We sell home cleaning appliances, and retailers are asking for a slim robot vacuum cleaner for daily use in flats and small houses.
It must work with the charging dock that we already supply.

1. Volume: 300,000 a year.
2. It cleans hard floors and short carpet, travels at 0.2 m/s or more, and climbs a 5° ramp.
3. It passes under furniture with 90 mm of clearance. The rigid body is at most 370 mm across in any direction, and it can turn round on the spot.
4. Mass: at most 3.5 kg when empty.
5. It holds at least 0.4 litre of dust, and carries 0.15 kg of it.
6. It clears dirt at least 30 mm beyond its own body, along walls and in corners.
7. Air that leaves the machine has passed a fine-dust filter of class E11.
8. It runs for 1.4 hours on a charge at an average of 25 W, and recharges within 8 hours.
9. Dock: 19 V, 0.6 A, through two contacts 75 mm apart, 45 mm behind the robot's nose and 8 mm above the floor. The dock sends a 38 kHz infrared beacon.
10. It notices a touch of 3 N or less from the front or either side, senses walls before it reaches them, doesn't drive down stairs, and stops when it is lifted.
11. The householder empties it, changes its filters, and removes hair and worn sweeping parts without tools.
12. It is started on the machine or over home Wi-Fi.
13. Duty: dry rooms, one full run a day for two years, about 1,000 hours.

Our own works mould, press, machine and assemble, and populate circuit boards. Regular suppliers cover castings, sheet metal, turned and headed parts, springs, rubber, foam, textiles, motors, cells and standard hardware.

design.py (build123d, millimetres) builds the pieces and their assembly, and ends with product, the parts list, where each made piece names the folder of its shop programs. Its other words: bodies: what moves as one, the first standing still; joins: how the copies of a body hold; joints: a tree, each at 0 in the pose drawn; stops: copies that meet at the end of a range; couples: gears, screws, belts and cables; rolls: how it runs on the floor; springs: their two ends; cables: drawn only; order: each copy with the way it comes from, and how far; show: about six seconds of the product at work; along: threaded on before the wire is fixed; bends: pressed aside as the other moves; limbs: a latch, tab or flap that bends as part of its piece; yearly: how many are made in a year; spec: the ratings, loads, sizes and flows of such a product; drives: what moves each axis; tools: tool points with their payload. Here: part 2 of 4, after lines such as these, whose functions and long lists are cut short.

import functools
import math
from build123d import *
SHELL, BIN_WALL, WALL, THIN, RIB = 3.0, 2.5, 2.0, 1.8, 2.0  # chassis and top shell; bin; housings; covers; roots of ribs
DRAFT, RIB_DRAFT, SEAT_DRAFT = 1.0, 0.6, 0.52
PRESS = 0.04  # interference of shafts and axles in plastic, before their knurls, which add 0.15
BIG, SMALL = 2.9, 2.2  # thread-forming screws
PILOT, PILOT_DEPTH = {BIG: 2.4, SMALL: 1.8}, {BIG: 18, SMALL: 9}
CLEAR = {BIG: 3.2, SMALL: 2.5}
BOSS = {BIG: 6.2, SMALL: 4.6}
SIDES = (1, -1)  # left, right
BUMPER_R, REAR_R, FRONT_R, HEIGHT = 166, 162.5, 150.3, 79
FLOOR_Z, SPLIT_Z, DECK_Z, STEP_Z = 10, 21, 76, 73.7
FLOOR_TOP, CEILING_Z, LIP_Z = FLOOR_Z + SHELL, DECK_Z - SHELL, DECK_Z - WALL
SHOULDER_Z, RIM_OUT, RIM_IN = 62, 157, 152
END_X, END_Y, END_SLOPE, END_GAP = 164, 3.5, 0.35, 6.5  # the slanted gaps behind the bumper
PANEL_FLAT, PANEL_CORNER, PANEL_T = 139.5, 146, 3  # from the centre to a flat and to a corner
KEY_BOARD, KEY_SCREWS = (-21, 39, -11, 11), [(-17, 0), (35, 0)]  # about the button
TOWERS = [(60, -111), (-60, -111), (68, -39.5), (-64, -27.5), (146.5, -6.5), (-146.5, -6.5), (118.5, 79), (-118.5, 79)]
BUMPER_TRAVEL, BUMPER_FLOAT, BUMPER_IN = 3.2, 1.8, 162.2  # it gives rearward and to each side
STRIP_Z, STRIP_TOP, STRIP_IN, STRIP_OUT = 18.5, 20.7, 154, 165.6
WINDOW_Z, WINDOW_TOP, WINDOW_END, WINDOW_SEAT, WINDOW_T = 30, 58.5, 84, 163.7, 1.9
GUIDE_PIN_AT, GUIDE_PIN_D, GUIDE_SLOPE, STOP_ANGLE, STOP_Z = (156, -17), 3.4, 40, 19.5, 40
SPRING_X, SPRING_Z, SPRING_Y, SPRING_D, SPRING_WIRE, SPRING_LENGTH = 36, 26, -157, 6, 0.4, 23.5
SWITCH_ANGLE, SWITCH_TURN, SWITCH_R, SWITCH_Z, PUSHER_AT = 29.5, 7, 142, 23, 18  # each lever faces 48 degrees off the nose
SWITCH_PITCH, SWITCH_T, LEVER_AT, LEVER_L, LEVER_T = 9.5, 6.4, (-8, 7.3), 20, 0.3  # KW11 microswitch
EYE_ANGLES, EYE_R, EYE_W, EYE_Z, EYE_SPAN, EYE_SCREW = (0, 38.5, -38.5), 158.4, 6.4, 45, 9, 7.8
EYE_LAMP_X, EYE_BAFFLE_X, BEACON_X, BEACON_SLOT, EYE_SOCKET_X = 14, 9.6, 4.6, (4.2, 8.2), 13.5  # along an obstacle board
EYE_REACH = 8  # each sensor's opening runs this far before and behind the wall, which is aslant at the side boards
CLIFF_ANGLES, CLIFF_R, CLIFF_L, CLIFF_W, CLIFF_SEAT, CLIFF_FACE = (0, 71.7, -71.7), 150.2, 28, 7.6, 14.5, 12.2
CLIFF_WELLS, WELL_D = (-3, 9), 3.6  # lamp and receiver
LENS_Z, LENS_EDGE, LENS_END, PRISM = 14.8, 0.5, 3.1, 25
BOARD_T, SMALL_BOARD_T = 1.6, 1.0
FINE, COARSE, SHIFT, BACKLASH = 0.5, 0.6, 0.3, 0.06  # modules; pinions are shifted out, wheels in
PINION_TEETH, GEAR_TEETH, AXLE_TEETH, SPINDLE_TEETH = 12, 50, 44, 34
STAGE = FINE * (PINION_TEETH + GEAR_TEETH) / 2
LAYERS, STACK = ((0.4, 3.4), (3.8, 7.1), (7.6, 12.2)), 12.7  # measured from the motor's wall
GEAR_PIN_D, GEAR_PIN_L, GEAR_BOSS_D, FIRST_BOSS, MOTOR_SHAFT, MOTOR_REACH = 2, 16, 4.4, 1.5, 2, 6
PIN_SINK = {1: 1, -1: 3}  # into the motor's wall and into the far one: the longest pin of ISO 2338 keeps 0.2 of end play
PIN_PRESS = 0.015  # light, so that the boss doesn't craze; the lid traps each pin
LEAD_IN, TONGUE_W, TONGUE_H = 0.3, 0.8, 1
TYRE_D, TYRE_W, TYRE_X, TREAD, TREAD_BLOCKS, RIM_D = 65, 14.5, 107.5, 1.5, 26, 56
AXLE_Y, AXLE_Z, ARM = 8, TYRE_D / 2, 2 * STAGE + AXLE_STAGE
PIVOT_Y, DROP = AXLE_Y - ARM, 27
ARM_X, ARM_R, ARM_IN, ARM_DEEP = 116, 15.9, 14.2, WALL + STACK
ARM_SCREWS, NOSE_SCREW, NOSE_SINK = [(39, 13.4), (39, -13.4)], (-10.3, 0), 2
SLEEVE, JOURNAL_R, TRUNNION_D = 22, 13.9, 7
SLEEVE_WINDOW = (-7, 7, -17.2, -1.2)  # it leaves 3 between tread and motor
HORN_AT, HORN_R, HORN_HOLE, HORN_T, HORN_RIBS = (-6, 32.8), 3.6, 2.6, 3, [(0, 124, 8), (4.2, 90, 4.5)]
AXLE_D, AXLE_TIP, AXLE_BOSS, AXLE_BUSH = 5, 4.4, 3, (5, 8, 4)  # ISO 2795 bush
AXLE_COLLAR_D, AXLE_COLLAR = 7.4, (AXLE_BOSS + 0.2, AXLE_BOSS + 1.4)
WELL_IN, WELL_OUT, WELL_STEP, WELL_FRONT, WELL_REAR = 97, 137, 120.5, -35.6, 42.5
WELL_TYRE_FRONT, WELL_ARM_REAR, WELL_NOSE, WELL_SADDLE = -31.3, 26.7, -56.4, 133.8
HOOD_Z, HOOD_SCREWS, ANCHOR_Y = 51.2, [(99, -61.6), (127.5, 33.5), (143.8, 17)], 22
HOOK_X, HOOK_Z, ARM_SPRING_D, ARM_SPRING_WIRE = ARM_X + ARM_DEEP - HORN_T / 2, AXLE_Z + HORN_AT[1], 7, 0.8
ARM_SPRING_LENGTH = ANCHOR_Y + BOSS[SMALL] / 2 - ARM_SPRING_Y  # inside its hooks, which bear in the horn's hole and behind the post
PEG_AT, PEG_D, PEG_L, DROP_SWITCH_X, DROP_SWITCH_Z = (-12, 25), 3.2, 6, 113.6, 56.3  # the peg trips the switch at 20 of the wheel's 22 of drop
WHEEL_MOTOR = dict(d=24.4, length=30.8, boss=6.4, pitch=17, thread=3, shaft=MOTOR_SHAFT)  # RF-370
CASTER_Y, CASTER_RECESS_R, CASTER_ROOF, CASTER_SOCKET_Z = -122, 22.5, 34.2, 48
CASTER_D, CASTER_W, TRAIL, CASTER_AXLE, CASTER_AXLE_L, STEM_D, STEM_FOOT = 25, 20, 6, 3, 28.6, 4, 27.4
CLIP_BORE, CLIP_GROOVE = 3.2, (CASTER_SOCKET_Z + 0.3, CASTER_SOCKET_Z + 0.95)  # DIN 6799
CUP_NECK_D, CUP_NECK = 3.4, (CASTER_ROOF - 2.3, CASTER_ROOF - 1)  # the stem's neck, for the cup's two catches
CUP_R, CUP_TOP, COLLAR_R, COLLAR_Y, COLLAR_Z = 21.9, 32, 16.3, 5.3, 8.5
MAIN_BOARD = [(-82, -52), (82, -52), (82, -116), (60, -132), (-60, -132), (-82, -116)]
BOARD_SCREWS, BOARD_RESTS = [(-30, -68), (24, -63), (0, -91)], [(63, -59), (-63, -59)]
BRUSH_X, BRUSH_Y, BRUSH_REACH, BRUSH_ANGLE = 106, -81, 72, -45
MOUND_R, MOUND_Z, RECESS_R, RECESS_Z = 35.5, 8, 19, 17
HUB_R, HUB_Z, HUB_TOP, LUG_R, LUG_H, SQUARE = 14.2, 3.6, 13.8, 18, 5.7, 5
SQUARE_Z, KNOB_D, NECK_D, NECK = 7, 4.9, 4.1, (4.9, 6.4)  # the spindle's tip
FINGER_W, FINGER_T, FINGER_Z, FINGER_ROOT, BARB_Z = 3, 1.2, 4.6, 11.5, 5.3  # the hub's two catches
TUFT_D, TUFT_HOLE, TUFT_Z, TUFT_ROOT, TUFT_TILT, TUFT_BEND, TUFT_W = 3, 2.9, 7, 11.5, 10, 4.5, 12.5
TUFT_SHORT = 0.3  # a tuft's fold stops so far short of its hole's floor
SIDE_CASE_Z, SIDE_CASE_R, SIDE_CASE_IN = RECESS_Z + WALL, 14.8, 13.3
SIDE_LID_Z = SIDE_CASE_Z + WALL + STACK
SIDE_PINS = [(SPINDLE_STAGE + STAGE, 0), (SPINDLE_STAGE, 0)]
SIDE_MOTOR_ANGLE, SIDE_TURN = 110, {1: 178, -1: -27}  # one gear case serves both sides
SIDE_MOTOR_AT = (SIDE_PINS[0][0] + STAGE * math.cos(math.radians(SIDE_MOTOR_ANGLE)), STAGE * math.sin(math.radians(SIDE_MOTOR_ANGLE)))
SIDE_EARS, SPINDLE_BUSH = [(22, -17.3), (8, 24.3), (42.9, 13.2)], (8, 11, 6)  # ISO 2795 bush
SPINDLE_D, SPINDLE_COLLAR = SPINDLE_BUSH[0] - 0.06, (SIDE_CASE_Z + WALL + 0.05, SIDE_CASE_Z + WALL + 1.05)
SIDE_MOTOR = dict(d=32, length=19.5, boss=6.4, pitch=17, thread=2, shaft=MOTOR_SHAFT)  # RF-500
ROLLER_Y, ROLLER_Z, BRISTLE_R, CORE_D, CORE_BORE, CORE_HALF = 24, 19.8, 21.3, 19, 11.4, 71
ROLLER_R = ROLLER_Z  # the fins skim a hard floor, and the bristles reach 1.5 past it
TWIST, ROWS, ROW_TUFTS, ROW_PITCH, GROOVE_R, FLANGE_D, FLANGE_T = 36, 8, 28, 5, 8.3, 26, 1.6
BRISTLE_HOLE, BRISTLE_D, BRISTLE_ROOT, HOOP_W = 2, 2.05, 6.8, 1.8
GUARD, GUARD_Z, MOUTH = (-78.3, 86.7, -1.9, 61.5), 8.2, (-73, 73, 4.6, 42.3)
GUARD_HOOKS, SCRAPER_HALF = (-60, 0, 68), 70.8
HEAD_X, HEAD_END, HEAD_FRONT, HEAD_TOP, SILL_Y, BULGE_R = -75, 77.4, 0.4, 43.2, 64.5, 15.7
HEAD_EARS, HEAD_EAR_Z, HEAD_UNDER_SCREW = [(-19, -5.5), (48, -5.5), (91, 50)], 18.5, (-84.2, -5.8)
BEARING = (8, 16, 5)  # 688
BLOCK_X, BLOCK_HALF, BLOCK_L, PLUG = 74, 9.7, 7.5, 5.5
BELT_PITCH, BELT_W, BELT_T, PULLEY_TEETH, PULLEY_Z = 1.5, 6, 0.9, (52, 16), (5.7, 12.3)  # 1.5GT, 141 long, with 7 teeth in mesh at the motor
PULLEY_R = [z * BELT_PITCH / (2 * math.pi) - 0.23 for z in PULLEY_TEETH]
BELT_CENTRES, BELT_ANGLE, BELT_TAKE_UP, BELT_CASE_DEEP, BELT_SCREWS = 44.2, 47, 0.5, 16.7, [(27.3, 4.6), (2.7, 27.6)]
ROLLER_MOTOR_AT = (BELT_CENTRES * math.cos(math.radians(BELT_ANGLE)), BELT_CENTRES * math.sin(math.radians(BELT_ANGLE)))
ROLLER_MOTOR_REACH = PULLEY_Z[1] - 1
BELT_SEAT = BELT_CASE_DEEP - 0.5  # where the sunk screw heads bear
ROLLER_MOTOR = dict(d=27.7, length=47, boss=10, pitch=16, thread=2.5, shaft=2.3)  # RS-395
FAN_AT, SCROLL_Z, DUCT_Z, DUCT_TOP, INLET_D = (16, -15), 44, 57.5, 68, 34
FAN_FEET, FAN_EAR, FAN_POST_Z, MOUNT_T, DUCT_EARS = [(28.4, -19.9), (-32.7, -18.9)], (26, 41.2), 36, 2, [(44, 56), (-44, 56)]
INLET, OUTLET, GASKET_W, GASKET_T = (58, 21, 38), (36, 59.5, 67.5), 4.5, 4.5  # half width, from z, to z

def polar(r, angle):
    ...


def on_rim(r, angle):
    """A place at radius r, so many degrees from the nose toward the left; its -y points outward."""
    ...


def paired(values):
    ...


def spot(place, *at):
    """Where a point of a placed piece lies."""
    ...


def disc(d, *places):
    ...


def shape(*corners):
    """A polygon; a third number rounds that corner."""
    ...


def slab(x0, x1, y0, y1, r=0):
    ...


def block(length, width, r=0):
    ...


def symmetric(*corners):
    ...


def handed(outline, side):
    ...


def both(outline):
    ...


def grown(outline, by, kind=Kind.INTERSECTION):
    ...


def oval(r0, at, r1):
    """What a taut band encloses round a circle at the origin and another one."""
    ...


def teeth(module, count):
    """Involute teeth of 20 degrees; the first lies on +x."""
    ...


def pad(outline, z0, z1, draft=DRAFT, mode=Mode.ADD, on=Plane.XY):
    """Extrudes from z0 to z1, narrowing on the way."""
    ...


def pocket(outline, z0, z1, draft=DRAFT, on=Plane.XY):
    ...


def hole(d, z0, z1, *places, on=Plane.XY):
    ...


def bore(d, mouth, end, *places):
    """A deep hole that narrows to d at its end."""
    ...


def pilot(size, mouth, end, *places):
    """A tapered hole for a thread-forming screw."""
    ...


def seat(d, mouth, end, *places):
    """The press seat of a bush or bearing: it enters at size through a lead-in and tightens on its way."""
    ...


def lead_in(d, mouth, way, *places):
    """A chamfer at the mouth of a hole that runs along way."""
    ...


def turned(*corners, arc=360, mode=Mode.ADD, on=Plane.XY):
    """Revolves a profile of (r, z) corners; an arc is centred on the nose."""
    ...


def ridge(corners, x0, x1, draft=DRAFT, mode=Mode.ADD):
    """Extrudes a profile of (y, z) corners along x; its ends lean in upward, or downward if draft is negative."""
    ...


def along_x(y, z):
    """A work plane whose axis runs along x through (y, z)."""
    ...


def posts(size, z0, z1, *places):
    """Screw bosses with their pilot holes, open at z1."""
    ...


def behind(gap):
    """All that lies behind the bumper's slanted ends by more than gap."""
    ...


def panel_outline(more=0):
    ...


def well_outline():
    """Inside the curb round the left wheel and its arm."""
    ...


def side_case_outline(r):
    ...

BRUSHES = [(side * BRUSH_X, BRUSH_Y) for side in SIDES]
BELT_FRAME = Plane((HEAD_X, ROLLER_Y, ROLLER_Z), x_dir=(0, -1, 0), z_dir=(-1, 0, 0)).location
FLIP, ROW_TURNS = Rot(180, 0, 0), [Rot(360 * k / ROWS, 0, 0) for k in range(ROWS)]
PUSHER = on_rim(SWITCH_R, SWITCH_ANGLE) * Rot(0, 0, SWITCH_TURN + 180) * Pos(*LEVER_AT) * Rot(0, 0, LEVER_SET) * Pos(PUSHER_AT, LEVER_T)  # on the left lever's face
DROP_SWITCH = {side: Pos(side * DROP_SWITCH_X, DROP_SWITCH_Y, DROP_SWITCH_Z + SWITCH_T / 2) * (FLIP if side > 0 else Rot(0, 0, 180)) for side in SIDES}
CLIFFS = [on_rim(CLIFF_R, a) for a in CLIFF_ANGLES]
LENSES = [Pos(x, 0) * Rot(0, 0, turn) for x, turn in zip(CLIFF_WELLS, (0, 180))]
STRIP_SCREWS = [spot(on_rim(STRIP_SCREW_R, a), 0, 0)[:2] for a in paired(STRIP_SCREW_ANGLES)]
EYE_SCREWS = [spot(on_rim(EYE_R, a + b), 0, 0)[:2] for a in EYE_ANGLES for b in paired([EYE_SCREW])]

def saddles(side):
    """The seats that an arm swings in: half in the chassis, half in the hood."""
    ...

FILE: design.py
def lens_outline(more=0):
    """Two round corners key the lens, so that its thick edge faces the other well."""
    return grown(shape((-2.4, -2.2, 1.4), (LENS_END, -2.2), (LENS_END, 2.2), (-2.4, 2.2, 1.4)), more)


def make_cliff_holder():
    """Opaque: lamp and receiver each look down a well of their own, with two walls between them."""
    top, face = SPLIT_Z - SMALL_BOARD_T, CLIFF_FACE + 0.3
    with BuildPart() as p:
        pad(block(CLIFF_L, CLIFF_W, 1), top, CLIFF_SEAT)
        pad(block(CLIFF_L - 2.5, CLIFF_W - 1.7, 1), CLIFF_SEAT, face)
        with Locations(*LENSES):
            pocket(lens_outline(0.04), top, LENS_Z, RIB_DRAFT)
            hole(WELL_D, face, LENS_Z)
        pocket(Pos(sum(CLIFF_WELLS) / 2, 0) * block(3.3, 3.4, 0), face, top - 1.4)
        pocket(slab(-11.6, CLIFF_WELLS[0] - 3.7, -2.3, 2.3, 0.5), top, CLIFF_SEAT + 0.3)  # room for the board's small parts
    return p.part


def make_cliff_lens():
    """A prism that bends its beam 15 degrees toward the other well, so that the two cross just under the floor and miss each other over a step."""
    z, rise, rib = LENS_Z + LENS_EDGE, math.tan(math.radians(PRISM)), LENS_END - 1.25
    top = SPLIT_Z - SMALL_BOARD_T - 0.5
    with BuildPart() as p:
        pad(lens_outline(), z, top)  # a rib on its thick edge ends just under the board, which keeps it in its seat
        pocket(shape((-3, z - 0.5 * rise), (rib, z + (rib + 2.5) * rise), (rib + 0.05, top), (-3, top)), -3, 3, 0, on=Plane.XZ)
        pad(lens_outline(), z, LENS_Z, RIB_DRAFT)
        pad(disc(WELL_D - 0.1), LENS_Z, CLIFF_FACE + 1)
    return p.part


# ================================================================ bumper
def window_seat(more=0):
    """The recess that the window lies in, as (r, z) corners; its ledges slope."""
    lean, out = 0.012 * (WINDOW_TOP - WINDOW_Z), WINDOW_T + more
    return [(WINDOW_SEAT, WINDOW_Z), (WINDOW_SEAT + out, WINDOW_Z - 0.4 * more), (WINDOW_SEAT - lean + out, WINDOW_TOP + 0.4 * more), (WINDOW_SEAT - lean, WINDOW_TOP)]


def eye_openings():
    """The sensors' openings behind the window, seen from the front: one each for lamp and receiver, and two slots that give the beacon's receivers a side each."""
    with BuildPart() as p:
        for a in EYE_ANGLES:
            for side in SIDES:
                for span, low, high in ((BEACON_SLOT, 2, 9), ((EYE_LAMP_X - 3, EYE_LAMP_X + 3), -0.5, 8)):
                    (x0, y0), (x1, y1) = sorted(spot(on_rim(BUMPER_IN + 0.8, a + side * math.degrees(s / EYE_R)), 0, 0)[:2] for s in span)
                    ahead = -(y0 + y1) / 2
                    pad(slab(x0, x1, EYE_Z + low, EYE_Z + high), ahead + EYE_REACH, ahead - EYE_REACH, RIB_DRAFT, on=Plane.XZ)
        hole(2 * BUMPER_IN - 1.6, STRIP_Z, HEIGHT)
    return p.part


def make_bumper():
    knee, root = SHOULDER_Z + 1.5, LIP_Z + 3.5
    stop_r = FRONT_R - (root - SPLIT_Z) * math.tan(math.radians(RIB_DRAFT)) + polar(BUMPER_TRAVEL, STOP_ANGLE)[0]
    outside = [(BUMPER_R + 0.2, STRIP_TOP), (BUMPER_R - 0.3, knee, 3), (RIM_OUT, HEIGHT, 1.5), (RIM_IN + 0.6, HEIGHT, 1), (RIM_IN - 0.6, DECK_Z)]
    inside = [(RIM_IN + 1, LIP_Z), (RIM_IN + 1.6, HEIGHT - 2.4), (RIM_OUT - 1, HEIGHT - 2.4), (BUMPER_IN - 0.45, knee + 3), (BUMPER_IN, WINDOW_Z - 2), (BUMPER_IN + 1.3, WINDOW_Z - 3.5), (BUMPER_IN + 1.4, STRIP_TOP)]
    with BuildPart() as fittings:
        pad(disc(BOSS[SMALL] + 0.9, *STRIP_SCREWS), LIP_Z, STRIP_TOP, RIB_DRAFT)
        posts(SMALL, HEIGHT - 1, EYE_Z + SMALL_BOARD_T, *EYE_SCREWS)
        with Locations(*[on_rim(EYE_R, a + b) for a in EYE_ANGLES for b in paired([EYE_SCREW])]):
            pad(slab(-0.9, 0.9, -5, -1.5), LIP_Z, EYE_Z + 3, RIB_DRAFT)
        with Locations(*[on_rim(EYE_R, a + math.degrees(x / EYE_R)) for a in EYE_ANGLES for x in paired([EYE_BAFFLE_X])]):  # baffles keep each lamp's light from its receivers
            pad(slab(-0.9, 0.9, -7, EYE_W / 2 - 0.3), root, EYE_Z + SMALL_BOARD_T + 0.1, RIB_DRAFT)
        pad(both(PUSHER * slab(-1.1, 1.1, -0.5, 14)), root, SWITCH_Z, RIB_DRAFT)
        # each spring bears on a land between a screw boss and a splayed cheek, which gather its end as the bumper goes on
        pad(both(Pos(SPRING_X, SPRING_Y) * (slab(-4, 6.5, -6, 0.5) + shape((-3.8, 4.5), (-6, 4.5), (-4.9, -6), (-2.7, -6)))), root, SPRING_Z - 4, RIB_DRAFT)
        with Locations(*[on_rim(stop_r, a) for a in paired([STOP_ANGLE])]):  # these ribs meet the top shell at the end of the travel
            pad(slab(-1.1, 1.1, -11, 0), root, STOP_Z, RIB_DRAFT)
        turned((0, STRIP_TOP), (BUMPER_R - 1, STRIP_TOP), (BUMPER_R - 1.5, knee), (RIM_OUT - 0.6, HEIGHT - 1.2), (0, HEIGHT - 1.2), mode=Mode.INTERSECT)
    with BuildPart() as p:
        turned(*outside, (PANEL_FLAT - 6, DECK_Z), (PANEL_FLAT - 6, LIP_Z), *inside, arc=200)
        add(fittings.part)
        pocket(Pos(0, BUMPER_FLOAT - BUMPER_TRAVEL) * panel_outline(BUMPER_FLOAT + 0.5), LIP_Z - 1, DECK_Z + 0.5, 0)
        pocket(behind(0), HEIGHT + 1, STRIP_Z, RIB_DRAFT)
        pocket(both(shape((BUMPER_R - 0.6, -22), (BUMPER_R + 6, -22), (BUMPER_R + 6, 12), (END_X - 0.1, 12))), HEIGHT + 1, STRIP_Z, RIB_DRAFT)  # the ends draw in
        turned(*window_seat(3), arc=2 * WINDOW_END, mode=Mode.SUBTRACT)
        add(eye_openings(), mode=Mode.SUBTRACT)
        hole(PILOT[SMALL], STRIP_TOP, WINDOW_Z - 2, *STRIP_SCREWS)
    return p.part


def make_bumper_window():
    (r0, z0), (r1, _), (r2, _), (r3, z1) = window_seat()
    with BuildPart() as p:
        turned((r0, z0 + 0.2), (r1, z0 + 0.2), (r2, z1 - 0.2), (r3, z1 - 0.2), arc=2 * WINDOW_END - 0.3)
    return p.part


def make_bumper_strip():
    with BuildSketch() as bore:
        Circle(STRIP_IN)
        with Locations(*BRUSHES):
            Circle(RECESS_R + 5.3)
        for place, depth in zip(CLIFFS, (9.4, 8.1, 8.1)):
            add(place * symmetric((CLIFF_L / 2 + 9.5, 0), (CLIFF_L / 2 + 4, -depth, 4)))
    with BuildPart() as p:
        pad(disc(2 * STRIP_OUT), STRIP_TOP, STRIP_Z, 8)
        pad(grown(bore.sketch, 1.6, Kind.ARC), STRIP_Z, STRIP_Z - 0.7, 0)  # the lip along its inner edge
        pad(disc(2 * STRIP_IN + 9) & slab(-59, 59, -170, 0), STRIP_Z, STRIP_Z - 0.7, 0)
        pocket(bore.sketch + behind(0) + both(shape((BUMPER_R - 1.4, -22), (BUMPER_R + 6, -22), (BUMPER_R + 6, 12), (END_X - 0.9, 12))), STRIP_Z - 1, STRIP_TOP, 0)
        hole(CLEAR[SMALL], STRIP_Z - 1, STRIP_TOP, *STRIP_SCREWS)
        hole(4.6, STRIP_Z - 1, STRIP_Z + 0.8, *STRIP_SCREWS)
        # guide pins
        with Locations(*[(x, GUIDE_PIN_AT[1]) for x in paired([GUIDE_PIN_AT[0]])]):
            turned((0, STRIP_TOP), (GUIDE_PIN_D / 2, STRIP_TOP), (GUIDE_PIN_D / 2, SPLIT_Z + WALL), (GUIDE_PIN_D / 2 - 0.6, SPLIT_Z + 3.2), (0, SPLIT_Z + 3.2))
    return p.part


def make_coil(outer, wire, length):
    with BuildPart() as p:
        pad(disc(outer) - disc(outer - 2 * wire), 0, length, 0)
    return p.part


def make_bumper_spring():
    return make_coil(SPRING_D, SPRING_WIRE, SPRING_LENGTH)


# ================================================================ circuit boards, bare
def make_main_board():
    with BuildPart() as p:
        pad(shape(*[(*c, 2) for c in MAIN_BOARD]), 0, BOARD_T, 0)
        hole(CLEAR[SMALL], 0, BOARD_T, *BOARD_SCREWS)
        hole(BOSS[BIG] + 0.8, 0, BOARD_T, *TOWERS[:2])
    return p.part


def make_button_board():
    with BuildPart() as p:
        pad(slab(*KEY_BOARD, 2), 0, BOARD_T, 0)
        hole(CLEAR[SMALL], 0, BOARD_T, *KEY_SCREWS)
    return p.part


def make_cliff_board():
    with BuildPart() as p:
        pad(block(CLIFF_L, CLIFF_W, 1), 0, SMALL_BOARD_T, 0)
    return p.part

def make_obstacle_board():
    with BuildPart() as p:
        with Locations((0, EYE_R)):
            turned((EYE_R - EYE_W / 2, 0), (EYE_R + EYE_W / 2, 0), (EYE_R + EYE_W / 2, SMALL_BOARD_T), (EYE_R - EYE_W / 2, SMALL_BOARD_T), arc=2 * EYE_SPAN)
            hole(CLEAR[SMALL], 0, SMALL_BOARD_T, *EYE_SCREWS[:2])
    return p.part


# ================================================================ gears: z = 0 is the motor's wall
def make_pinion():
    """It is pressed on until the shaft meets the floor of its bore."""
    face, floor = LAYERS[0][0] - 0.1, MOTOR_REACH - WALL
    with BuildPart() as p:
        pad(teeth(FINE, PINION_TEETH), face, floor + 1, 0)
        hole(MOTOR_SHAFT - PRESS, 0, floor)
        lead_in(MOTOR_SHAFT - 0.1, face, 1)
    return p.part


def cluster(layer, module):
    """A wheel in one layer with its pinion in the next."""
    (z0, z1), z2 = LAYERS[layer], LAYERS[layer + 1][1] + 0.2
    with BuildPart() as p:
        pad(teeth(FINE, GEAR_TEETH), z0, z1, 0)
        for face, floor in ((z0, z0 + 0.7), (z1, z1 - 0.7)):
            pocket(disc(20) - disc(9), face, floor, 0)
        pad(teeth(module, PINION_TEETH), z1, z2, 0)
        hole(GEAR_PIN_D + 0.12, z0, z2)
        if not layer:  # room for its pin's boss
            pocket(disc(GEAR_BOSS_D + 0.8), z0, FIRST_BOSS + 0.2)
    return p.part


def make_first_gear():
    return cluster(0, FINE)


def make_second_gear():
    return cluster(1, COARSE)


def make_axle_gear():
    z0, z1 = LAYERS[2]
    with BuildPart() as p:
        pad(teeth(COARSE, AXLE_TEETH), z0, z1, 0)
        for face, floor in ((z0, z0 + 1.3), (z1, z1 - 1.3)):
            pocket(disc(20.4) - disc(10), face, floor, 0)
        pad(disc(AXLE_D + 2.6), z0, AXLE_COLLAR[1], RIB_DRAFT)  # it is pressed up to the axle's collar
        hole(AXLE_D - PRESS, z0, z1)
        bore(AXLE_D + 0.04, AXLE_COLLAR[1], z0)
        lead_in(AXLE_D, AXLE_COLLAR[1], 1)
    return p.part


def pin_seats(wall, way, first, second, fit):
    """Bosses and blind holes for the two gear pins, in the motor's wall (way 1) or in the far one (way -1); the gears lie toward +z. The pins are pressed into a case, and slip into a lid."""
    floor = wall - PIN_SINK[way]
    if way < 0:
        pad(disc(GEAR_BOSS_D, first, second), wall - 1, floor - 1)
    for at, reach in zip((first, second), (FIRST_BOSS, LAYERS[1][0] - 0.2) if way > 0 else (STACK - LAYERS[1][1] - 0.4, 0)):
        if reach:
            pad(disc(GEAR_BOSS_D, at), wall, wall + reach)
        hole(GEAR_PIN_D + fit, floor, wall + reach, at)
        lead_in(GEAR_PIN_D, wall + reach, -1, at)


def motor_holes(motor, z0, z1, at=(0, 0), angle=90, take_up=0):
    """With take_up they are slots, square to the line of the two screws."""
    with Locations(Pos(*at) * Rot(0, 0, angle)):
        for d, x in ((motor["boss"] + 0.15, 0), *[(motor["thread"] + 0.3, x) for x in paired([motor["pitch"] / 2])]):
            pocket(Pos(x, -take_up) * (oval(d / 2, (0, 2 * take_up), d / 2) if take_up else disc(d)), z0, z1, 0)


# ================================================================ wheel modules: z runs outward from the motor's face, x toward the axle
def sleeve_window():
    """Cut out of the sleeve where the tread passes."""
    with BuildPart() as p:
        pad(slab(*SLEEVE_WINDOW, 1), ARM_R, ARM_R / 2, on=Plane.YZ)
    return p.part


def gear_case(side):
    """The swinging arm, with a sleeve round the motor and a horn for the spring, whose peg works the drop switch."""
    peg = (PEG_AT[0], side * PEG_AT[1])
    horn, inside = (HORN_AT[0], side * HORN_AT[1]), WHEEL_MOTOR["d"] / 2 + 0.15
    shoulder = WELL_IN + 0.1 - ARM_X
    with BuildPart() as p:
        pad(oval(ARM_R, (ARM, 0), ARM_R), ARM_DEEP, 0, RIB_DRAFT)
        pad(Pos(*horn) * oval(HORN_R, (2.6, -side * 20.5), 5), ARM_DEEP, ARM_DEEP - HORN_T, RIB_DRAFT)
        pad(Pos(*peg) * oval(2.8, (7, 0), 3.9), ARM_DEEP, ARM_DEEP - HORN_T, RIB_DRAFT)
        pad(disc(PEG_D + 0.1, peg), ARM_DEEP - HORN_T, ARM_DEEP - HORN_T - PEG_L, RIB_DRAFT)
        pocket(oval(ARM_IN, (ARM, 0), ARM_IN), ARM_DEEP, WALL, RIB_DRAFT)
        for x, angle, depth in HORN_RIBS:  # they carry the spring's lasting pull from the open rim down to the floor
            pad(Pos(x, 0) * Rot(0, 0, side * angle) * slab(ARM_IN - depth, ARM_IN + 0.6, -0.8, 0.8, 0.5), WALL, ARM_DEEP - 0.3, RIB_DRAFT)
        turned((inside, 0), (JOURNAL_R + 1, 0), (JOURNAL_R + 0.7, shoulder), (JOURNAL_R, shoulder), (JOURNAL_R - 0.05, 0.4 - SLEEVE), (JOURNAL_R - 0.4, -SLEEVE), (inside + 0.25, -SLEEVE))
        add(sleeve_window(), mode=Mode.SUBTRACT)
        pocket(oval(ARM_IN + TONGUE_W + 0.05, (ARM, 0), ARM_IN + TONGUE_W + 0.05), ARM_DEEP, ARM_DEEP - TONGUE_H - 0.1)  # the rebate for the lid's tongue
        pad(disc(BOSS[SMALL] - 0.3, *ARM_SCREWS), WALL, ARM_DEEP, RIB_DRAFT)
        pilot(SMALL, ARM_DEEP, ARM_DEEP - PILOT_DEPTH[SMALL], *ARM_SCREWS)
        posts(SMALL, WALL, ARM_DEEP - NOSE_SINK, NOSE_SCREW)
        pad(disc(AXLE_BUSH[1] + 3.6, (ARM, 0)), WALL, WALL + AXLE_BOSS)
        seat(AXLE_BUSH[1], 0, AXLE_BUSH[2], (ARM, 0))
        hole(AXLE_D + 1, 0, ARM_DEEP, (ARM, 0))
        pin_seats(WALL, 1, (STAGE, 0), (2 * STAGE, 0), -PIN_PRESS)
        motor_holes(WHEEL_MOTOR, 0, WALL)
        hole(HORN_HOLE, 0, ARM_DEEP, horn)
    return p.part


def make_left_gear_case():
    return gear_case(1)


def make_right_gear_case():
    return gear_case(-1)


def make_gear_lid():
    """z = 0 is its inner face, and the gears lie toward +z."""
    reach, deep = WELL_SADDLE - 0.2 - ARM_X - ARM_DEEP, AXLE_BUSH[2]
    with BuildPart() as p:
        pad(oval(ARM_R, (ARM, 0), ARM_R), 0, -WALL)
        turned((0, -1), (5.2, -1), (5.2, -reach), (TRUNNION_D / 2, -reach), (TRUNNION_D / 2, -reach - 2.3), (TRUNNION_D / 2 - 0.4, -reach - 2.7), (0, -reach - 2.7))
        pocket(disc(3.6), 0, -reach - 1.2)
        pad(disc(AXLE_BUSH[1] + 3.6, (ARM, 0)), -1, -deep - 1.2)
        seat(AXLE_BUSH[1], 0, -deep, (ARM, 0))
        pad(oval(ARM_IN + TONGUE_W, (ARM, 0), ARM_IN + TONGUE_W) - oval(ARM_IN - 0.1, (ARM, 0), ARM_IN - 0.1) - disc(BOSS[SMALL] + 0.6, *ARM_SCREWS), 0, TONGUE_H, 0)  # locates it, and keeps dust out
        pad(disc(7.2, NOSE_SCREW), 0, NOSE_SINK)
        pocket(disc(4.9, NOSE_SCREW), -WALL, NOSE_SINK - WALL + 0.4)
        hole(CLEAR[SMALL], -WALL, NOSE_SINK, NOSE_SCREW, *ARM_SCREWS)
        pin_seats(0, -1, (STAGE, 0), (2 * STAGE, 0), 0.04)
    return p.part


def axle_profile():
    r, tip, start, end = AXLE_D / 2, AXLE_TIP / 2, TYRE_X - TYRE_W / 2 + 2 - ARM_X, ARM_DEEP + AXLE_BUSH[2] - 0.4
    (z0, z1), rim = (WALL + z for z in AXLE_COLLAR), AXLE_COLLAR_D / 2
    collar = [(r, z0), (rim, z0), (rim, z1), (r, z1)]
    return [(0, start), (tip - 0.4, start), (tip, start + 0.6), (tip, -1), (r, -0.4), *collar, (r, end - 0.4), (r - 0.4, end), (0, end)]


def make_wheel_axle():
    """Knurled under the hub and under the gear."""
    with BuildPart() as p:
        turned(*axle_profile())
    return p.part


def hub_rim():
    """The rim's outside as (r, z) corners, with the rib that keys the tyre."""
    r, half = RIM_D / 2, TYRE_W / 2
    return [(r - 0.15, -half), (r, -1), (r + 1, -1), (r + 1, 1), (r, 1), (r - 0.15, half)]


def make_wheel_hub():
    r, half = RIM_D / 2, TYRE_W / 2
    with BuildPart() as p:
        turned((0, -half), *hub_rim(), (r - THIN, half), (r - THIN - 0.2, WALL - half), (4.8, WALL - half), (4.6, ARM_X - TYRE_X - 0.3), (0, ARM_X - TYRE_X - 0.3))
        with PolarLocations(0, 12):
            pad(slab(4, r - 1, -0.7, 0.7), 1 - half, half - 2, RIB_DRAFT)
        hole(AXLE_TIP - PRESS, 1.5 - half, TYRE_W)
        pocket(disc(AXLE_D + 0.5), half + 1, 2.5, 3)
    return p.part


def make_tyre():
    r, half, step = TYRE_D / 2, TYRE_W / 2, 360 / TREAD_BLOCKS
    with BuildPart() as p:
        turned(*hub_rim(), (r - 1.2, half), (r, half - 1.8), (r, 1.8 - half), (r - 1.2, -half))
        for way in SIDES:  # two staggered rows of blocks on a centre rib
            with PolarLocations(0, TREAD_BLOCKS, step * (1 + way) / 4):
                pocket(symmetric((1.7, r + 1), (1.1, r - TREAD)), way * (half + 1), way * 0.7, 0)
    return p.part


def hood(side):
    """Covers wheel and arm, and holds the arm in its saddles."""
    axis, ears = along_x(AXLE_Y, AXLE_Z - 2.5), [(side * x, y) for x, y in HOOD_SCREWS]
    horn_y, anchor = PIVOT_Y + HORN_AT[0], (side * HOOK_X, ANCHOR_Y)
    columns = [spot(DROP_SWITCH[side], x, 0)[:2] for x in paired([SWITCH_PITCH / 2])]

    def form(inset, mode):
        r, x = TYRE_D / 2 + 6.6 - inset, WELL_STEP + 2 - inset
        with BuildPart() as arch:
            pad(block(400, 400), 0, HOOD_Z - inset, 0)
            turned((0, side * 90), (r, side * 90), (r, side * (x - 2), 1.5 if inset else 3), (0, side * x), on=axis)
            pad(handed(grown(well_outline(), 0.25 + WALL - inset, Kind.ARC), side), AXLE_Z - bool(inset), HEIGHT, RIB_DRAFT, Mode.INTERSECT)
        add(arch.part, mode=mode)

    with BuildPart() as p:
        form(0, Mode.ADD)
        for (x, y), (dx, dy) in zip(HOOD_SCREWS, ((0, 6), (-7, -7), (-6, 0))):
            pad(handed(Pos(x, y) * oval(3.4, (dx, dy), 3.4), side), AXLE_Z, AXLE_Z + WALL)
        pad(disc(BOSS[SMALL] + 0.5, *columns), AXLE_Z, DROP_SWITCH_Z, RIB_DRAFT)
        form(WALL, Mode.SUBTRACT)
        pad(handed(slab(ARM_X + ARM_DEEP - 5, ARM_X + ARM_DEEP + WALL, AXLE_Y - 12, AXLE_Y - 2), side), HOOD_Z - 1, AXLE_Z + ARM_R)  # the arm's upper stop
        pad(disc(BOSS[SMALL] + 2, anchor), HOOD_Z - 1, HOOK_Z - ARM_SPRING_D / 2 - 0.3)
        pad(disc(BOSS[SMALL] + 0.25, anchor), HOOD_Z, HOOK_Z + 1.2, RIB_DRAFT)
        pilot(SMALL, HOOK_Z + 1.2, HOOD_Z + 1, anchor)
        pilot(SMALL, DROP_SWITCH_Z, DROP_SWITCH_Z - PILOT_DEPTH[SMALL], *columns)
        hole(CLEAR[BIG], AXLE_Z, AXLE_Z + WALL, *ears)
        peg_y = PIVOT_Y + PEG_AT[0]
        slot = slab(HOOK_X - 2.3, HOOK_X + 2.3, peg_y - 3.4, horn_y + 20, 1) + slab(HOOK_X - HORN_T / 2 - PEG_L - 0.6, HOOK_X, peg_y - 2.2, peg_y + 2.2, 1)
        pocket(handed(slot, side), HOOD_Z + 0.5, HOOD_Z - WALL - 0.5, 0)
        add(saddles(side), mode=Mode.SUBTRACT)
    return p.part


def make_left_wheel_hood():
    return hood(1)


def make_right_wheel_hood():
    return hood(-1)


def make_arm_spring():
    return make_coil(ARM_SPRING_D, ARM_SPRING_WIRE, ARM_SPRING_LENGTH)


# ================================================================ caster
def make_caster_cup():
    axle = along_x(TRAIL, CASTER_D / 2)

    def cone(inset, mode):
        with BuildPart() as skirt:
            loft([Pos(0, COLLAR_Y, COLLAR_Z) * disc(2 * (COLLAR_R - inset)), Pos(0, 0, CUP_TOP) * disc(2 * (CUP_R - inset))])
        add(skirt.part, mode=mode)

    def dome(inset, mode):
        r, top = COLLAR_R - inset, CASTER_D + 2.4 - inset
        with Locations((0, COLLAR_Y)):
            turned((0, COLLAR_Z), (r, COLLAR_Z), (r - 0.3, top, 9.5 - inset), (0, top), mode=mode)

    with BuildPart() as p:
        cone(0, Mode.ADD)
        with BuildPart(mode=Mode.SUBTRACT):  # cored from above
            cone(1.6, Mode.ADD)
            dome(0, Mode.SUBTRACT)
            pocket(block(60, 60), 0, 16, 0)
        pad(disc(STEM_D + 6.6), CASTER_D - 2, CASTER_ROOF - 1)
        with BuildPart(mode=Mode.SUBTRACT):
            dome(1.5, Mode.ADD)
            pocket(both(slab(CASTER_W / 2 + 1.1, CASTER_W / 2 + 3.7, TRAIL - 3.2, TRAIL + 3.2)), CUP_TOP, COLLAR_Z - 1, RIB_DRAFT)
        # the bore's walls carry the side load, and two fingers catch 0.25 deep in the stem's neck
        hole(STEM_D + 0.04, STEM_FOOT - 0.2, CASTER_ROOF)
        slits = slab(1.4, 3.8, -2, 2) - slab(0, 3, -1.2, 1.2)
        pocket(both(slits), CASTER_ROOF, STEM_FOOT + 0.6, RIB_DRAFT)
        r, low = STEM_D / 2 + 0.2, CUP_NECK[0]
        pad(both(shape((r, low - 0.3), (CUP_NECK_D / 2 + 0.05, low + 0.4), (r, low + 1.1))), -1, 1, 0, on=Plane.XZ)
        # the axle snaps up between two pairs of prongs, whose lips are 0.3 closer than its width
        hole(CASTER_AXLE + 0.04, -14, 14, on=axle)
        pocket(Pos(TRAIL, 0) * symmetric((0.5, 20), (0.5, CASTER_D / 2), (1.35, CASTER_D / 2), (1.35, 10), (2.1, 8)), -14, 14, 0, on=Plane.YZ)
    return p.part


def make_caster_roller():
    r, half = CASTER_D / 2, CASTER_W / 2
    with BuildPart() as p:
        with BuildSketch(Plane.XZ):
            with BuildLine():
                ThreePointArc((r - 2.7, -half), (r, 0), (r - 2.7, half))
                Polyline((r - 2.7, half), (0, half), (0, -half), (r - 2.7, -half))
            make_face()
        revolve(axis=Axis.Z)
        for way in SIDES:
            pocket(disc(2 * r - 7.4), way * half, way, RIB_DRAFT)
            pad(disc(CASTER_AXLE + 3.4), 0, way * (half + 1), RIB_DRAFT)
        for way in SIDES:
            bore(CASTER_AXLE + 0.12, way * (half + 1), 0)
    return p.part


def caster_axle_profile():
    r, half = CASTER_AXLE / 2, CASTER_AXLE_L / 2
    return [(0, -half), (r - 0.3, -half), (r, 0.4 - half), (r, half - 0.4), (r - 0.3, half), (0, half)]


def make_caster_axle():
    """Plain, so that it slips out of the roller by hand."""
    with BuildPart() as p:
        turned(*caster_axle_profile())
    return p.part


def stem_profile():
    r, top = STEM_D / 2, CASTER_SOCKET_Z + 2.6
    return [(0, STEM_FOOT), (r - 0.3, STEM_FOOT), (r, STEM_FOOT + 0.4), (r, CASTER_ROOF - 1), (3.4, CASTER_ROOF - 1), (3.4, CASTER_ROOF), (r, CASTER_ROOF), (r, top - 0.4), (r - 0.3, top), (0, top)]


def make_caster_stem():
    """With a groove for its clip and a neck for the cup's catches."""
    with BuildPart() as p:
        turned(*stem_profile())
        pocket(disc(STEM_D + 1) - disc(CLIP_BORE), *CLIP_GROOVE, 0)
        pocket(disc(STEM_D + 1) - disc(CUP_NECK_D), *CUP_NECK, 0)
    return p.part


# ================================================================ side brushes: about the spindle
def make_side_gear_case():
    floor, (_, bush, length) = SIDE_CASE_Z + WALL, SPINDLE_BUSH
    with BuildPart() as p:
        pad(side_case_outline(SIDE_CASE_R), SIDE_LID_Z, SIDE_CASE_Z, RIB_DRAFT)
        pad(disc(BOSS[SMALL] + 1.6, *SIDE_EARS), SIDE_LID_Z, SIDE_LID_Z - 9, RIB_DRAFT)
        pocket(side_case_outline(SIDE_CASE_IN), SIDE_LID_Z, floor, RIB_DRAFT)
        pad(disc(bush + 3.3), SIDE_CASE_Z, floor - length - 0.9)
        seat(bush + 0.01, floor, floor - length)
        hole(bush - 2, HUB_TOP, floor)
        bore(CLEAR[SMALL] - 0.1, SIDE_LID_Z, SIDE_LID_Z - 9, *SIDE_EARS)
        pin_seats(floor, -1, *SIDE_PINS, -PIN_PRESS)
    return p.part


def make_side_gear_lid():
    """z = 0 is its inner face, and the gears lie toward +z."""
    flipped = lambda at: (at[0], -at[1])
    with BuildPart() as p:
        with BuildSketch() as plate:
            add(side_case_outline(SIDE_CASE_R) + disc(BOSS[SMALL] + 1.6, *SIDE_EARS))
            mirror(about=Plane.XZ, mode=Mode.REPLACE)
        pad(plate.sketch, 0, -WALL, 0)
        lip = side_case_outline(SIDE_CASE_IN - 0.06) - side_case_outline(SIDE_CASE_IN - 1.3) - disc(2 * SIDE_CASE_IN + 3, SIDE_PINS[0])
        pad(lip.mirror(Plane.XZ), 0, 1.5 * TONGUE_H, 0)  # locates it in the case, and is broken for the first gear
        pad(disc(2.8, (-2.8, 0)), 0, LAYERS[2][0] - 0.2)  # keeps the spindle down
        pin_seats(0, 1, *SIDE_PINS, 0.04)
        motor_holes(SIDE_MOTOR, -WALL, 0, flipped(SIDE_MOTOR_AT), 90 - SIDE_MOTOR_ANGLE)
        hole(CLEAR[SMALL], -WALL, 0, *map(flipped, SIDE_EARS))
    return p.part


def spindle_profile():
    """Its square is drawn as the round that encloses it."""
    r, knob, corner, (z0, z1), tip, top = SPINDLE_D / 2, KNOB_D / 2, SQUARE * 0.67, SPINDLE_COLLAR, HUB_Z - 0.2, SIDE_LID_Z - LAYERS[2][0]
    return [(0, tip), (knob - 0.5, tip), (knob, tip + 0.9), (knob, SQUARE_Z - 0.5), (corner, SQUARE_Z + 0.5), (corner, HUB_TOP), (r, HUB_TOP), (r, z0), (r + 1, z0), (r + 1, z1), (r, z1), (r, top - 0.4), (r - 0.3, top), (0, top)]


def make_brush_spindle():
    """Steel, with a square that drives the hub and a neck for the hub's catches; knurled under the gear."""
    with BuildPart() as p:
        turned(*spindle_profile())
        pocket(disc(SPINDLE_D + 1) - block(SQUARE, SQUARE), SQUARE_Z - 0.5, HUB_TOP, 0)
        pocket(disc(SPINDLE_D) - disc(NECK_D), *NECK, 0)
    return p.part


def make_spindle_gear():
    """It is pressed up to the spindle's collar."""
    z1, z0 = (SIDE_LID_Z - z for z in LAYERS[2])
    with BuildPart() as p:
        pad(teeth(COARSE, SPINDLE_TEETH), z0, z1, 0)
        pocket(disc(15.6) - disc(12), z1, z0 + 2.2, 0)
        hole(SPINDLE_D + 2.4, z0, SPINDLE_COLLAR[1])
        hole(SPINDLE_D - PRESS, z0, z1)
        lead_in(SPINDLE_D - 0.1, SPINDLE_COLLAR[1], 1)
    return p.part


def tuft_place(k):
    """The root of a hub's tuft, whose z runs out along the bristles."""
    return Rot(0, 0, 120 * k) * Pos(TUFT_ROOT, 0, TUFT_Z) * Rot(0, 90 + TUFT_TILT, 0)


def hub_socket():
    with BuildPart() as p:
        pad(block(SQUARE + 0.2, SQUARE + 0.2, 0.4), HUB_TOP, HUB_Z - 1, RIB_DRAFT)
    return p.part


def make_brush_hub(drilled=True):
    """The socket's walls carry the torque. Two fingers only catch 0.35 deep in the spindle's neck: the brush snaps on, and pulls off with 12 N."""
    rim, lug, flat, crest = HUB_Z + LUG_H, TUFT_D / 2 + 1.3, SQUARE / 2, NECK_D / 2 + 0.05
    with BuildPart() as p:
        turned((0, HUB_Z), (HUB_R - 3.6, HUB_Z, 2), (HUB_R - 0.2, HUB_Z + 2.6, 2), (HUB_R, rim), (0, rim))
        with PolarLocations(0, 3):
            pad(slab(TUFT_ROOT - 2, LUG_R, -lug - 0.6, lug + 0.6, 1), rim, HUB_Z - 0.2, 3)
        with BuildPart(mode=Mode.SUBTRACT):  # cored from above
            turned((0, HUB_Z + 2), (HUB_R - 4, HUB_Z + 2), (HUB_R - 1.8, HUB_Z + 3.4), (HUB_R - 1.6, rim), (0, rim))
            with PolarLocations(0, 3):
                pocket(slab(TUFT_ROOT - 2.3, LUG_R, -lug - 0.7, lug + 0.7), HUB_Z, rim + 1)
        pad(disc(13.2), HUB_Z + 1, HUB_TOP)
        pocket(disc(12), HUB_Z - 1, FINGER_Z, 20)
        add(hub_socket(), mode=Mode.SUBTRACT)
        slits = slab(flat - 0.5, flat + FINGER_T + 1.1, -FINGER_W / 2 - 0.9, FINGER_W / 2 + 0.9) - slab(0, flat + FINGER_T, -FINGER_W / 2 + 0.1, FINGER_W / 2 - 0.1)
        pocket(both(slits), FINGER_Z - 0.2, FINGER_ROOT, RIB_DRAFT)
        pad(both(shape((flat + 0.2, NECK[0] - 0.26), (crest, BARB_Z), (flat + 0.2, NECK[1] + 0.2))), 0.2 - FINGER_W / 2, FINGER_W / 2 - 0.2, 0, on=Plane.XZ)
        for k in range(3 if drilled else 0):
            turned((0, -0.9), (TUFT_HOLE / 2, 0), (TUFT_HOLE / 2, 10), (0, 10), mode=Mode.SUBTRACT, on=Plane(tuft_place(k)))
    return p.part


def make_tuft():
    """A bundle of nylon bristles that the floor bends up by 4 at the tip, drawn as eight strands."""
    root, length, strands = LUG_R - TUFT_ROOT + 0.5, BRUSH_REACH - LUG_R - 0.5, 8
    pitch = TUFT_W / strands
    tips = [c for k in range(strands) for c in [(pitch * k - TUFT_W / 2 + 0.2, length), (pitch * (k + 1) - TUFT_W / 2 - 0.2, length), ((k + 1 - strands / 2) * pitch * 0.45, 13)]]
    with BuildPart() as p:
        pad(disc(TUFT_D), TUFT_SHORT, root + 1, 0)
        with Locations(Pos(0, 0, root) * Rot(0, -TUFT_BEND, 0)):
            pad(shape((-1.3, 0), *tips[:-1], (1.3, 0)), -0.6, 0.6, 0, on=Plane.YZ)
    return p.part


# ================================================================ roller head
def head_screws():
    """Where the belt case's screws meet the housing, as (y, z)."""
    return [spot(BELT_FRAME, *at)[1:] for at in BELT_SCREWS]


def make_roller_housing():
    front, roof, block_end = HEAD_FRONT, HEAD_TOP - THIN, GUARD[1] - 0.4
    block_y = [ROLLER_Y + y for y in paired([BLOCK_HALF + 0.25])]
    (y0, z0), (y1, z1) = head_screws()
    with BuildPart() as p:
        ridge([(front, FLOOR_TOP), (front + 0.4, HEAD_TOP, 21), (SILL_Y - 0.25, HEAD_TOP), (SILL_Y, SPLIT_Z), (SILL_Y - 2, SPLIT_Z), (SILL_Y - 2.3, FLOOR_TOP)], HEAD_X - 2, HEAD_END + WALL + 0.3, RIB_DRAFT)
        pad(slab(HEAD_END, block_end + THIN, block_y[1] - THIN, block_y[0] + THIN), FLOOR_TOP, ROLLER_Z + BLOCK_HALF + 2, RIB_DRAFT)
        ridge([(y0 - 3, FLOOR_TOP + 1.6), (front + 1, FLOOR_TOP + 1.6), (front + 2.5, z0 + 3), (y0 - 2.8, z0 + 3, 2.5)], HEAD_X - 2, HEAD_X + 8.5)
        ridge([(y1 - 3.2, roof), (y1 + 3.2, roof), (y1 + 3, z1 + 3, 2.5), (y1 - 3, z1 + 3, 2.5)], HEAD_X - 2, HEAD_X + 9)
        pocket(slab(HEAD_X - 5, HEAD_X, -20, 80), 0, HEIGHT, 0)
        for (x, y), way in zip(HEAD_EARS, ((0, 8), (0, 8), (-13, 0))):
            pad(Pos(x, y) * oval(3.4, way, 3.4), HEAD_EAR_Z, HEAD_EAR_Z + WALL)
        x, y = HEAD_UNDER_SCREW
        pad(shape((x - 3, y - 3, 2.5), (HEAD_X + 9, y - 3, 2), (HEAD_X + 9, front + 1), (HEAD_X + 0.5, front + 1), (HEAD_X + 0.5, y + 3), (x - 3, y + 3, 2.5)), FLOOR_TOP + 1.6, FLOOR_TOP + 3.6)
        posts(SMALL, FLOOR_TOP + 2, FLOOR_TOP + 8, HEAD_UNDER_SCREW)
        hole(PILOT[SMALL], FLOOR_TOP, FLOOR_TOP + 3, HEAD_UNDER_SCREW)
        pocket(slab(HEAD_X + 1.6, HEAD_X + 6.8, y0 - 1.3, front - 0.3), FLOOR_TOP + 1.6, z0 - 3)
        posts(BIG, HEAD_TOP - 0.3, DUCT_Z, *DUCT_EARS)
        ridge([(front + 2, FLOOR_TOP - 1), (front + 2.3, roof, 19.2), (SILL_Y - 2, roof), (SILL_Y - 1.65, FLOOR_TOP - 1)], HEAD_X + THIN - 0.3, HEAD_END + 0.3, RIB_DRAFT, Mode.SUBTRACT)
        pocket(slab(HEAD_END - 2, block_end, block_y[1], block_y[0]), FLOOR_TOP - 1, ROLLER_Z + BLOCK_HALF + 0.1, RIB_DRAFT)
        pocket(slab(-INLET[0], INLET[0], SILL_Y - 4, SILL_Y + 2), INLET[1] - 1, INLET[2])
        r = BLOCK_HALF + 0.3
        pocket(shape((ROLLER_Y - r - 0.4, FLOOR_TOP - 1), (ROLLER_Y + r + 0.4, FLOOR_TOP - 1), (ROLLER_Y + r, ROLLER_Z + r, 9), (ROLLER_Y - r, ROLLER_Z + r, 9)), HEAD_X - 1, HEAD_X + 3, 0, on=Plane.YZ)
        with Locations(*[(x, front + 1) for x in GUARD_HOOKS]):
            pocket(block(11, 4), FLOOR_TOP - 0.5, FLOOR_TOP + 1.6)
        hole(CLEAR[SMALL], HEAD_EAR_Z, HEAD_EAR_Z + WALL, *HEAD_EARS)
        hole(PILOT[BIG], HEAD_X, HEAD_X + 7, *head_screws(), on=Plane.YZ)
    return p.part


def belt_outline(inset=0):
    """Open below, where the chassis's bulge closes it."""
    return oval(BULGE_R + 0.5 - inset, ROLLER_MOTOR_AT, 13.5 - inset) & slab(-50, 80, FLOOR_TOP + 0.3 - ROLLER_Z - bool(inset), 80)


def make_belt_case():
    """z runs outward from the housing's end, about the roller's axis."""
    _, outer, width = BEARING
    with BuildPart() as p:
        pad(belt_outline(), BELT_CASE_DEEP, 0, RIB_DRAFT)
        pad(disc(BOSS[BIG] + 0.4, *BELT_SCREWS), BELT_CASE_DEEP, 0, RIB_DRAFT)
        pocket(belt_outline(THIN), BELT_CASE_DEEP, WALL, RIB_DRAFT)
        pocket(disc(9, *BELT_SCREWS), BELT_CASE_DEEP, BELT_SEAT - 1.5, 0)
        turned((0, -1.9), (BLOCK_HALF - 0.1, -1.9), (BLOCK_HALF, WALL), (BLOCK_HALF - 0.05, width - 1), (0, width - 1))
        seat(outer, width - 1, -1)
        hole(outer - 3, -2, 0)
        motor_holes(ROLLER_MOTOR, 0, WALL, ROLLER_MOTOR_AT, BELT_ANGLE + 90, BELT_TAKE_UP)  # the belt is tensioned before the motor's screws are tightened
        bore(CLEAR[BIG] - 0.1, BELT_SEAT - 1.5, 0, *BELT_SCREWS)
    return p.part


def make_belt_cover():
    _, outer, width = BEARING
    top = BELT_CASE_DEEP + WALL
    with BuildPart() as p:
        pad(belt_outline(), top, BELT_CASE_DEEP)
        pad(disc(8.7, *BELT_SCREWS), top, BELT_SEAT - 1.5)
        pad(disc(2 * BLOCK_HALF), top, top - 1 - width, RIB_DRAFT)
        seat(outer, top - 1 - width, top - 1)
        hole(outer - 3, top - 1, top)
        bore(5.9, top, BELT_SEAT, *BELT_SCREWS)
        hole(CLEAR[BIG], 0, top, *BELT_SCREWS)
    return p.part


def grooved(k):
    """A 1.5GT pulley's outline."""
    with BuildSketch() as s:
        Circle(PULLEY_R[k])
        with PolarLocations(PULLEY_R[k] - 0.17, PULLEY_TEETH[k]):
            Circle(0.43, mode=Mode.SUBTRACT)
    return s.sketch


def journal(shoulder, end):
    """From a bearing's shoulder to the shaft's end, as (r, z) corners."""
    r, way = BEARING[0] / 2, math.copysign(1, end - shoulder)
    return [(5, shoulder), (r + 0.048, shoulder), (r + 0.003, shoulder + way * (BEARING[2] - 0.3)), (r - 0.3, end), (0, end)]


def make_roller_pulley():
    """With its two journals, the square that drives the roller and the belt's outer flange."""
    (z0, z1), width, outboard = PULLEY_Z, BEARING[2], BELT_CASE_DEEP + WALL - 1
    with BuildPart() as p:
        pad(grooved(0), z0, z1, 0)
        turned((BLOCK_HALF + 0.5, z1), (PULLEY_R[0] + BELT_T, z1), (PULLEY_R[0] + BELT_T - 0.05, z1 + 0.9), (BLOCK_HALF + 0.55, z1 + 0.9))
        for face, floor in ((z0, z0 + 2.4), (z1, z1 - 2.4)):
            pocket(disc(19.6), face, floor)
        turned(*reversed(journal(width - 1, -2.1)), (5.1, (z0 + z1) / 2), *journal(outboard - width, outboard))
        pad(block(PLUG, PLUG, 0.8), -2.1, -6.6)
        pocket(disc(4.6), outboard, -0.5)
        bore(2, -6.6, -0.5)
    return p.part


def make_motor_pulley():
    """With the belt's inner flange."""
    z0, z1 = PULLEY_Z
    with BuildPart() as p:
        pad(grooved(1), z0, z1, 0)
        pad(disc(2 * (PULLEY_R[1] + BELT_T) + 1), z0, z0 - 1, 0)
        hole(ROLLER_MOTOR["shaft"] - PRESS, z0 - 1, ROLLER_MOTOR_REACH)
        lead_in(ROLLER_MOTOR["shaft"] - 0.1, z0 - 1, 1)
    return p.part


def make_belt():
    """Drawn without its teeth."""
    middle, (r0, r1) = sum(PULLEY_Z) / 2, PULLEY_R
    with BuildPart() as p:
        pad(oval(r0 + BELT_T, ROLLER_MOTOR_AT, r1 + BELT_T) - oval(r0, ROLLER_MOTOR_AT, r1), middle - BELT_W / 2, middle + BELT_W / 2, 0)
    return p.part


def twist(x):
    """How far a row has turned about the roller at x: a V with its point in the middle."""
    return TWIST * (2 * abs(x) / CORE_HALF - 1)


def chevron(section, half):
    """Lofts a (y, z) section along the roller, turning with the rows."""
    with BuildPart() as p:
        loft([Rot(twist(half * k / 6), 0, 0) * along_x(0, 0).offset(half * k / 6).location * section for k in range(7)])
        mirror(about=Plane.YZ)
    return p.part


def core_bore(way):
    """One of the core's two tapered bores."""
    with BuildPart() as p:
        pad(disc(CORE_BORE), way * CORE_HALF, way, RIB_DRAFT, on=Plane.YZ)
    return p.part

def bristle_places():
    """The floors of the tufts' holes, in pairs that lie alike on the two arms of a V; z runs out along the bristles."""
    return [turn * Pos(x, 0, 0) * Rot(twist(x), 0, 0) * Pos(0, 0, BRISTLE_ROOT) for turn in ROW_TURNS[::2] for x in paired([ROW_PITCH * (k + 0.5) for k in range(ROW_TUFTS // 2)])]


def hoops(play=0):
    """The rings that tie the four fins together, each in a rebate at one end of the core."""
    outer = CORE_D / 2 + (0 if play else 0.5)
    with BuildPart() as p:
        for way in SIDES:
            inner, end = way * (CORE_HALF - HOOP_W + play), way * CORE_HALF
            turned((GROOVE_R - 0.2 + play, end), (GROOVE_R - 0.2 + play, inner + way * 0.1), (outer, inner), (outer, end), on=Plane.YZ)
    return p.part


def make_roller_core(drilled=True):
    """With a V groove under each fin, and a row of drilled holes for the tufts between each two."""
    groove = chevron(shape((0, GROOVE_R), (2.6, GROOVE_R + 2), (-2.6, GROOVE_R + 2)), CORE_HALF + 1)
    with BuildPart() as drill:
        turned((0, -0.3 * BRISTLE_HOLE), (BRISTLE_HOLE / 2, 0), (BRISTLE_HOLE / 2, 4), (0, 4))
    with BuildPart() as p:
        pad(disc(CORE_D), -CORE_HALF, CORE_HALF, 0, on=Plane.YZ)
        add([hoops()] + [core_bore(way) for way in SIDES], mode=Mode.SUBTRACT)
        add([turn * groove for turn in ROW_TURNS[1::2]], mode=Mode.SUBTRACT)
        if drilled:
            add([place * drill.part for place in bristle_places()], mode=Mode.SUBTRACT)
    return p.part


def fin_blade():
    root = GROOVE_R + 0.03
    return chevron(shape((0, root), (1.3, root + 1), (0.45, ROLLER_R), (-0.45, ROLLER_R), (-1.3, root + 1)), CORE_HALF - 0.2)


def make_roller_fin():
    """All four fins and their two hoops are one shot over the core, to which they fuse."""
    with BuildPart() as p:
        add(hoops(0.02))
        add([turn * fin_blade() for turn in ROW_TURNS[1::2]])
    return p.part


def make_roller_tuft():
    """A bundle of nylon bristles, drawn as short as the floor bends it."""
    r, mouth, tip = BRISTLE_D / 2, CORE_D / 2 - BRISTLE_ROOT, ROLLER_Z - BRISTLE_ROOT - 0.15
    with BuildPart() as p:
        turned((0, TUFT_SHORT), (r, TUFT_SHORT), (r, mouth), (ROW_PITCH / 2 - 0.4, tip), (0, tip))
    return p.part


def cap():
    """Flange and spigot of a roller's end; z = 0 bears on the core."""
    turned((0, FLANGE_T), (FLANGE_D / 2 - 0.1, FLANGE_T), (FLANGE_D / 2, 0), (0, 0))
    pad(disc(CORE_BORE - 0.06), 0, -7, RIB_DRAFT)


def make_drive_cap():
    with BuildPart() as p:
        cap()
        pocket(block(PLUG + 0.3, PLUG + 0.3, 0.6), FLANGE_T, FLANGE_T - 5.2)
        pocket(disc(8), -7, -5.2)
    return p.part


def make_idler_cap():
    shoulder = BLOCK_X - CORE_HALF
    with BuildPart() as p:
        cap()
        turned((0, 1), (5.05, 1), *journal(shoulder, shoulder + BEARING[2]))
        pocket(disc(8), -7, -0.2)
        pocket(disc(4.4), -1, shoulder + BEARING[2] - 1.5)
    return p.part


def make_bearing_block():
    _, outer, width = BEARING
    with BuildPart() as p:
        pad(block(2 * BLOCK_HALF, 2 * BLOCK_HALF, 5), 0, BLOCK_L, RIB_DRAFT)
        seat(outer, 0, width)
        hole(outer - 3, width, width + 0.8)
    return p.part
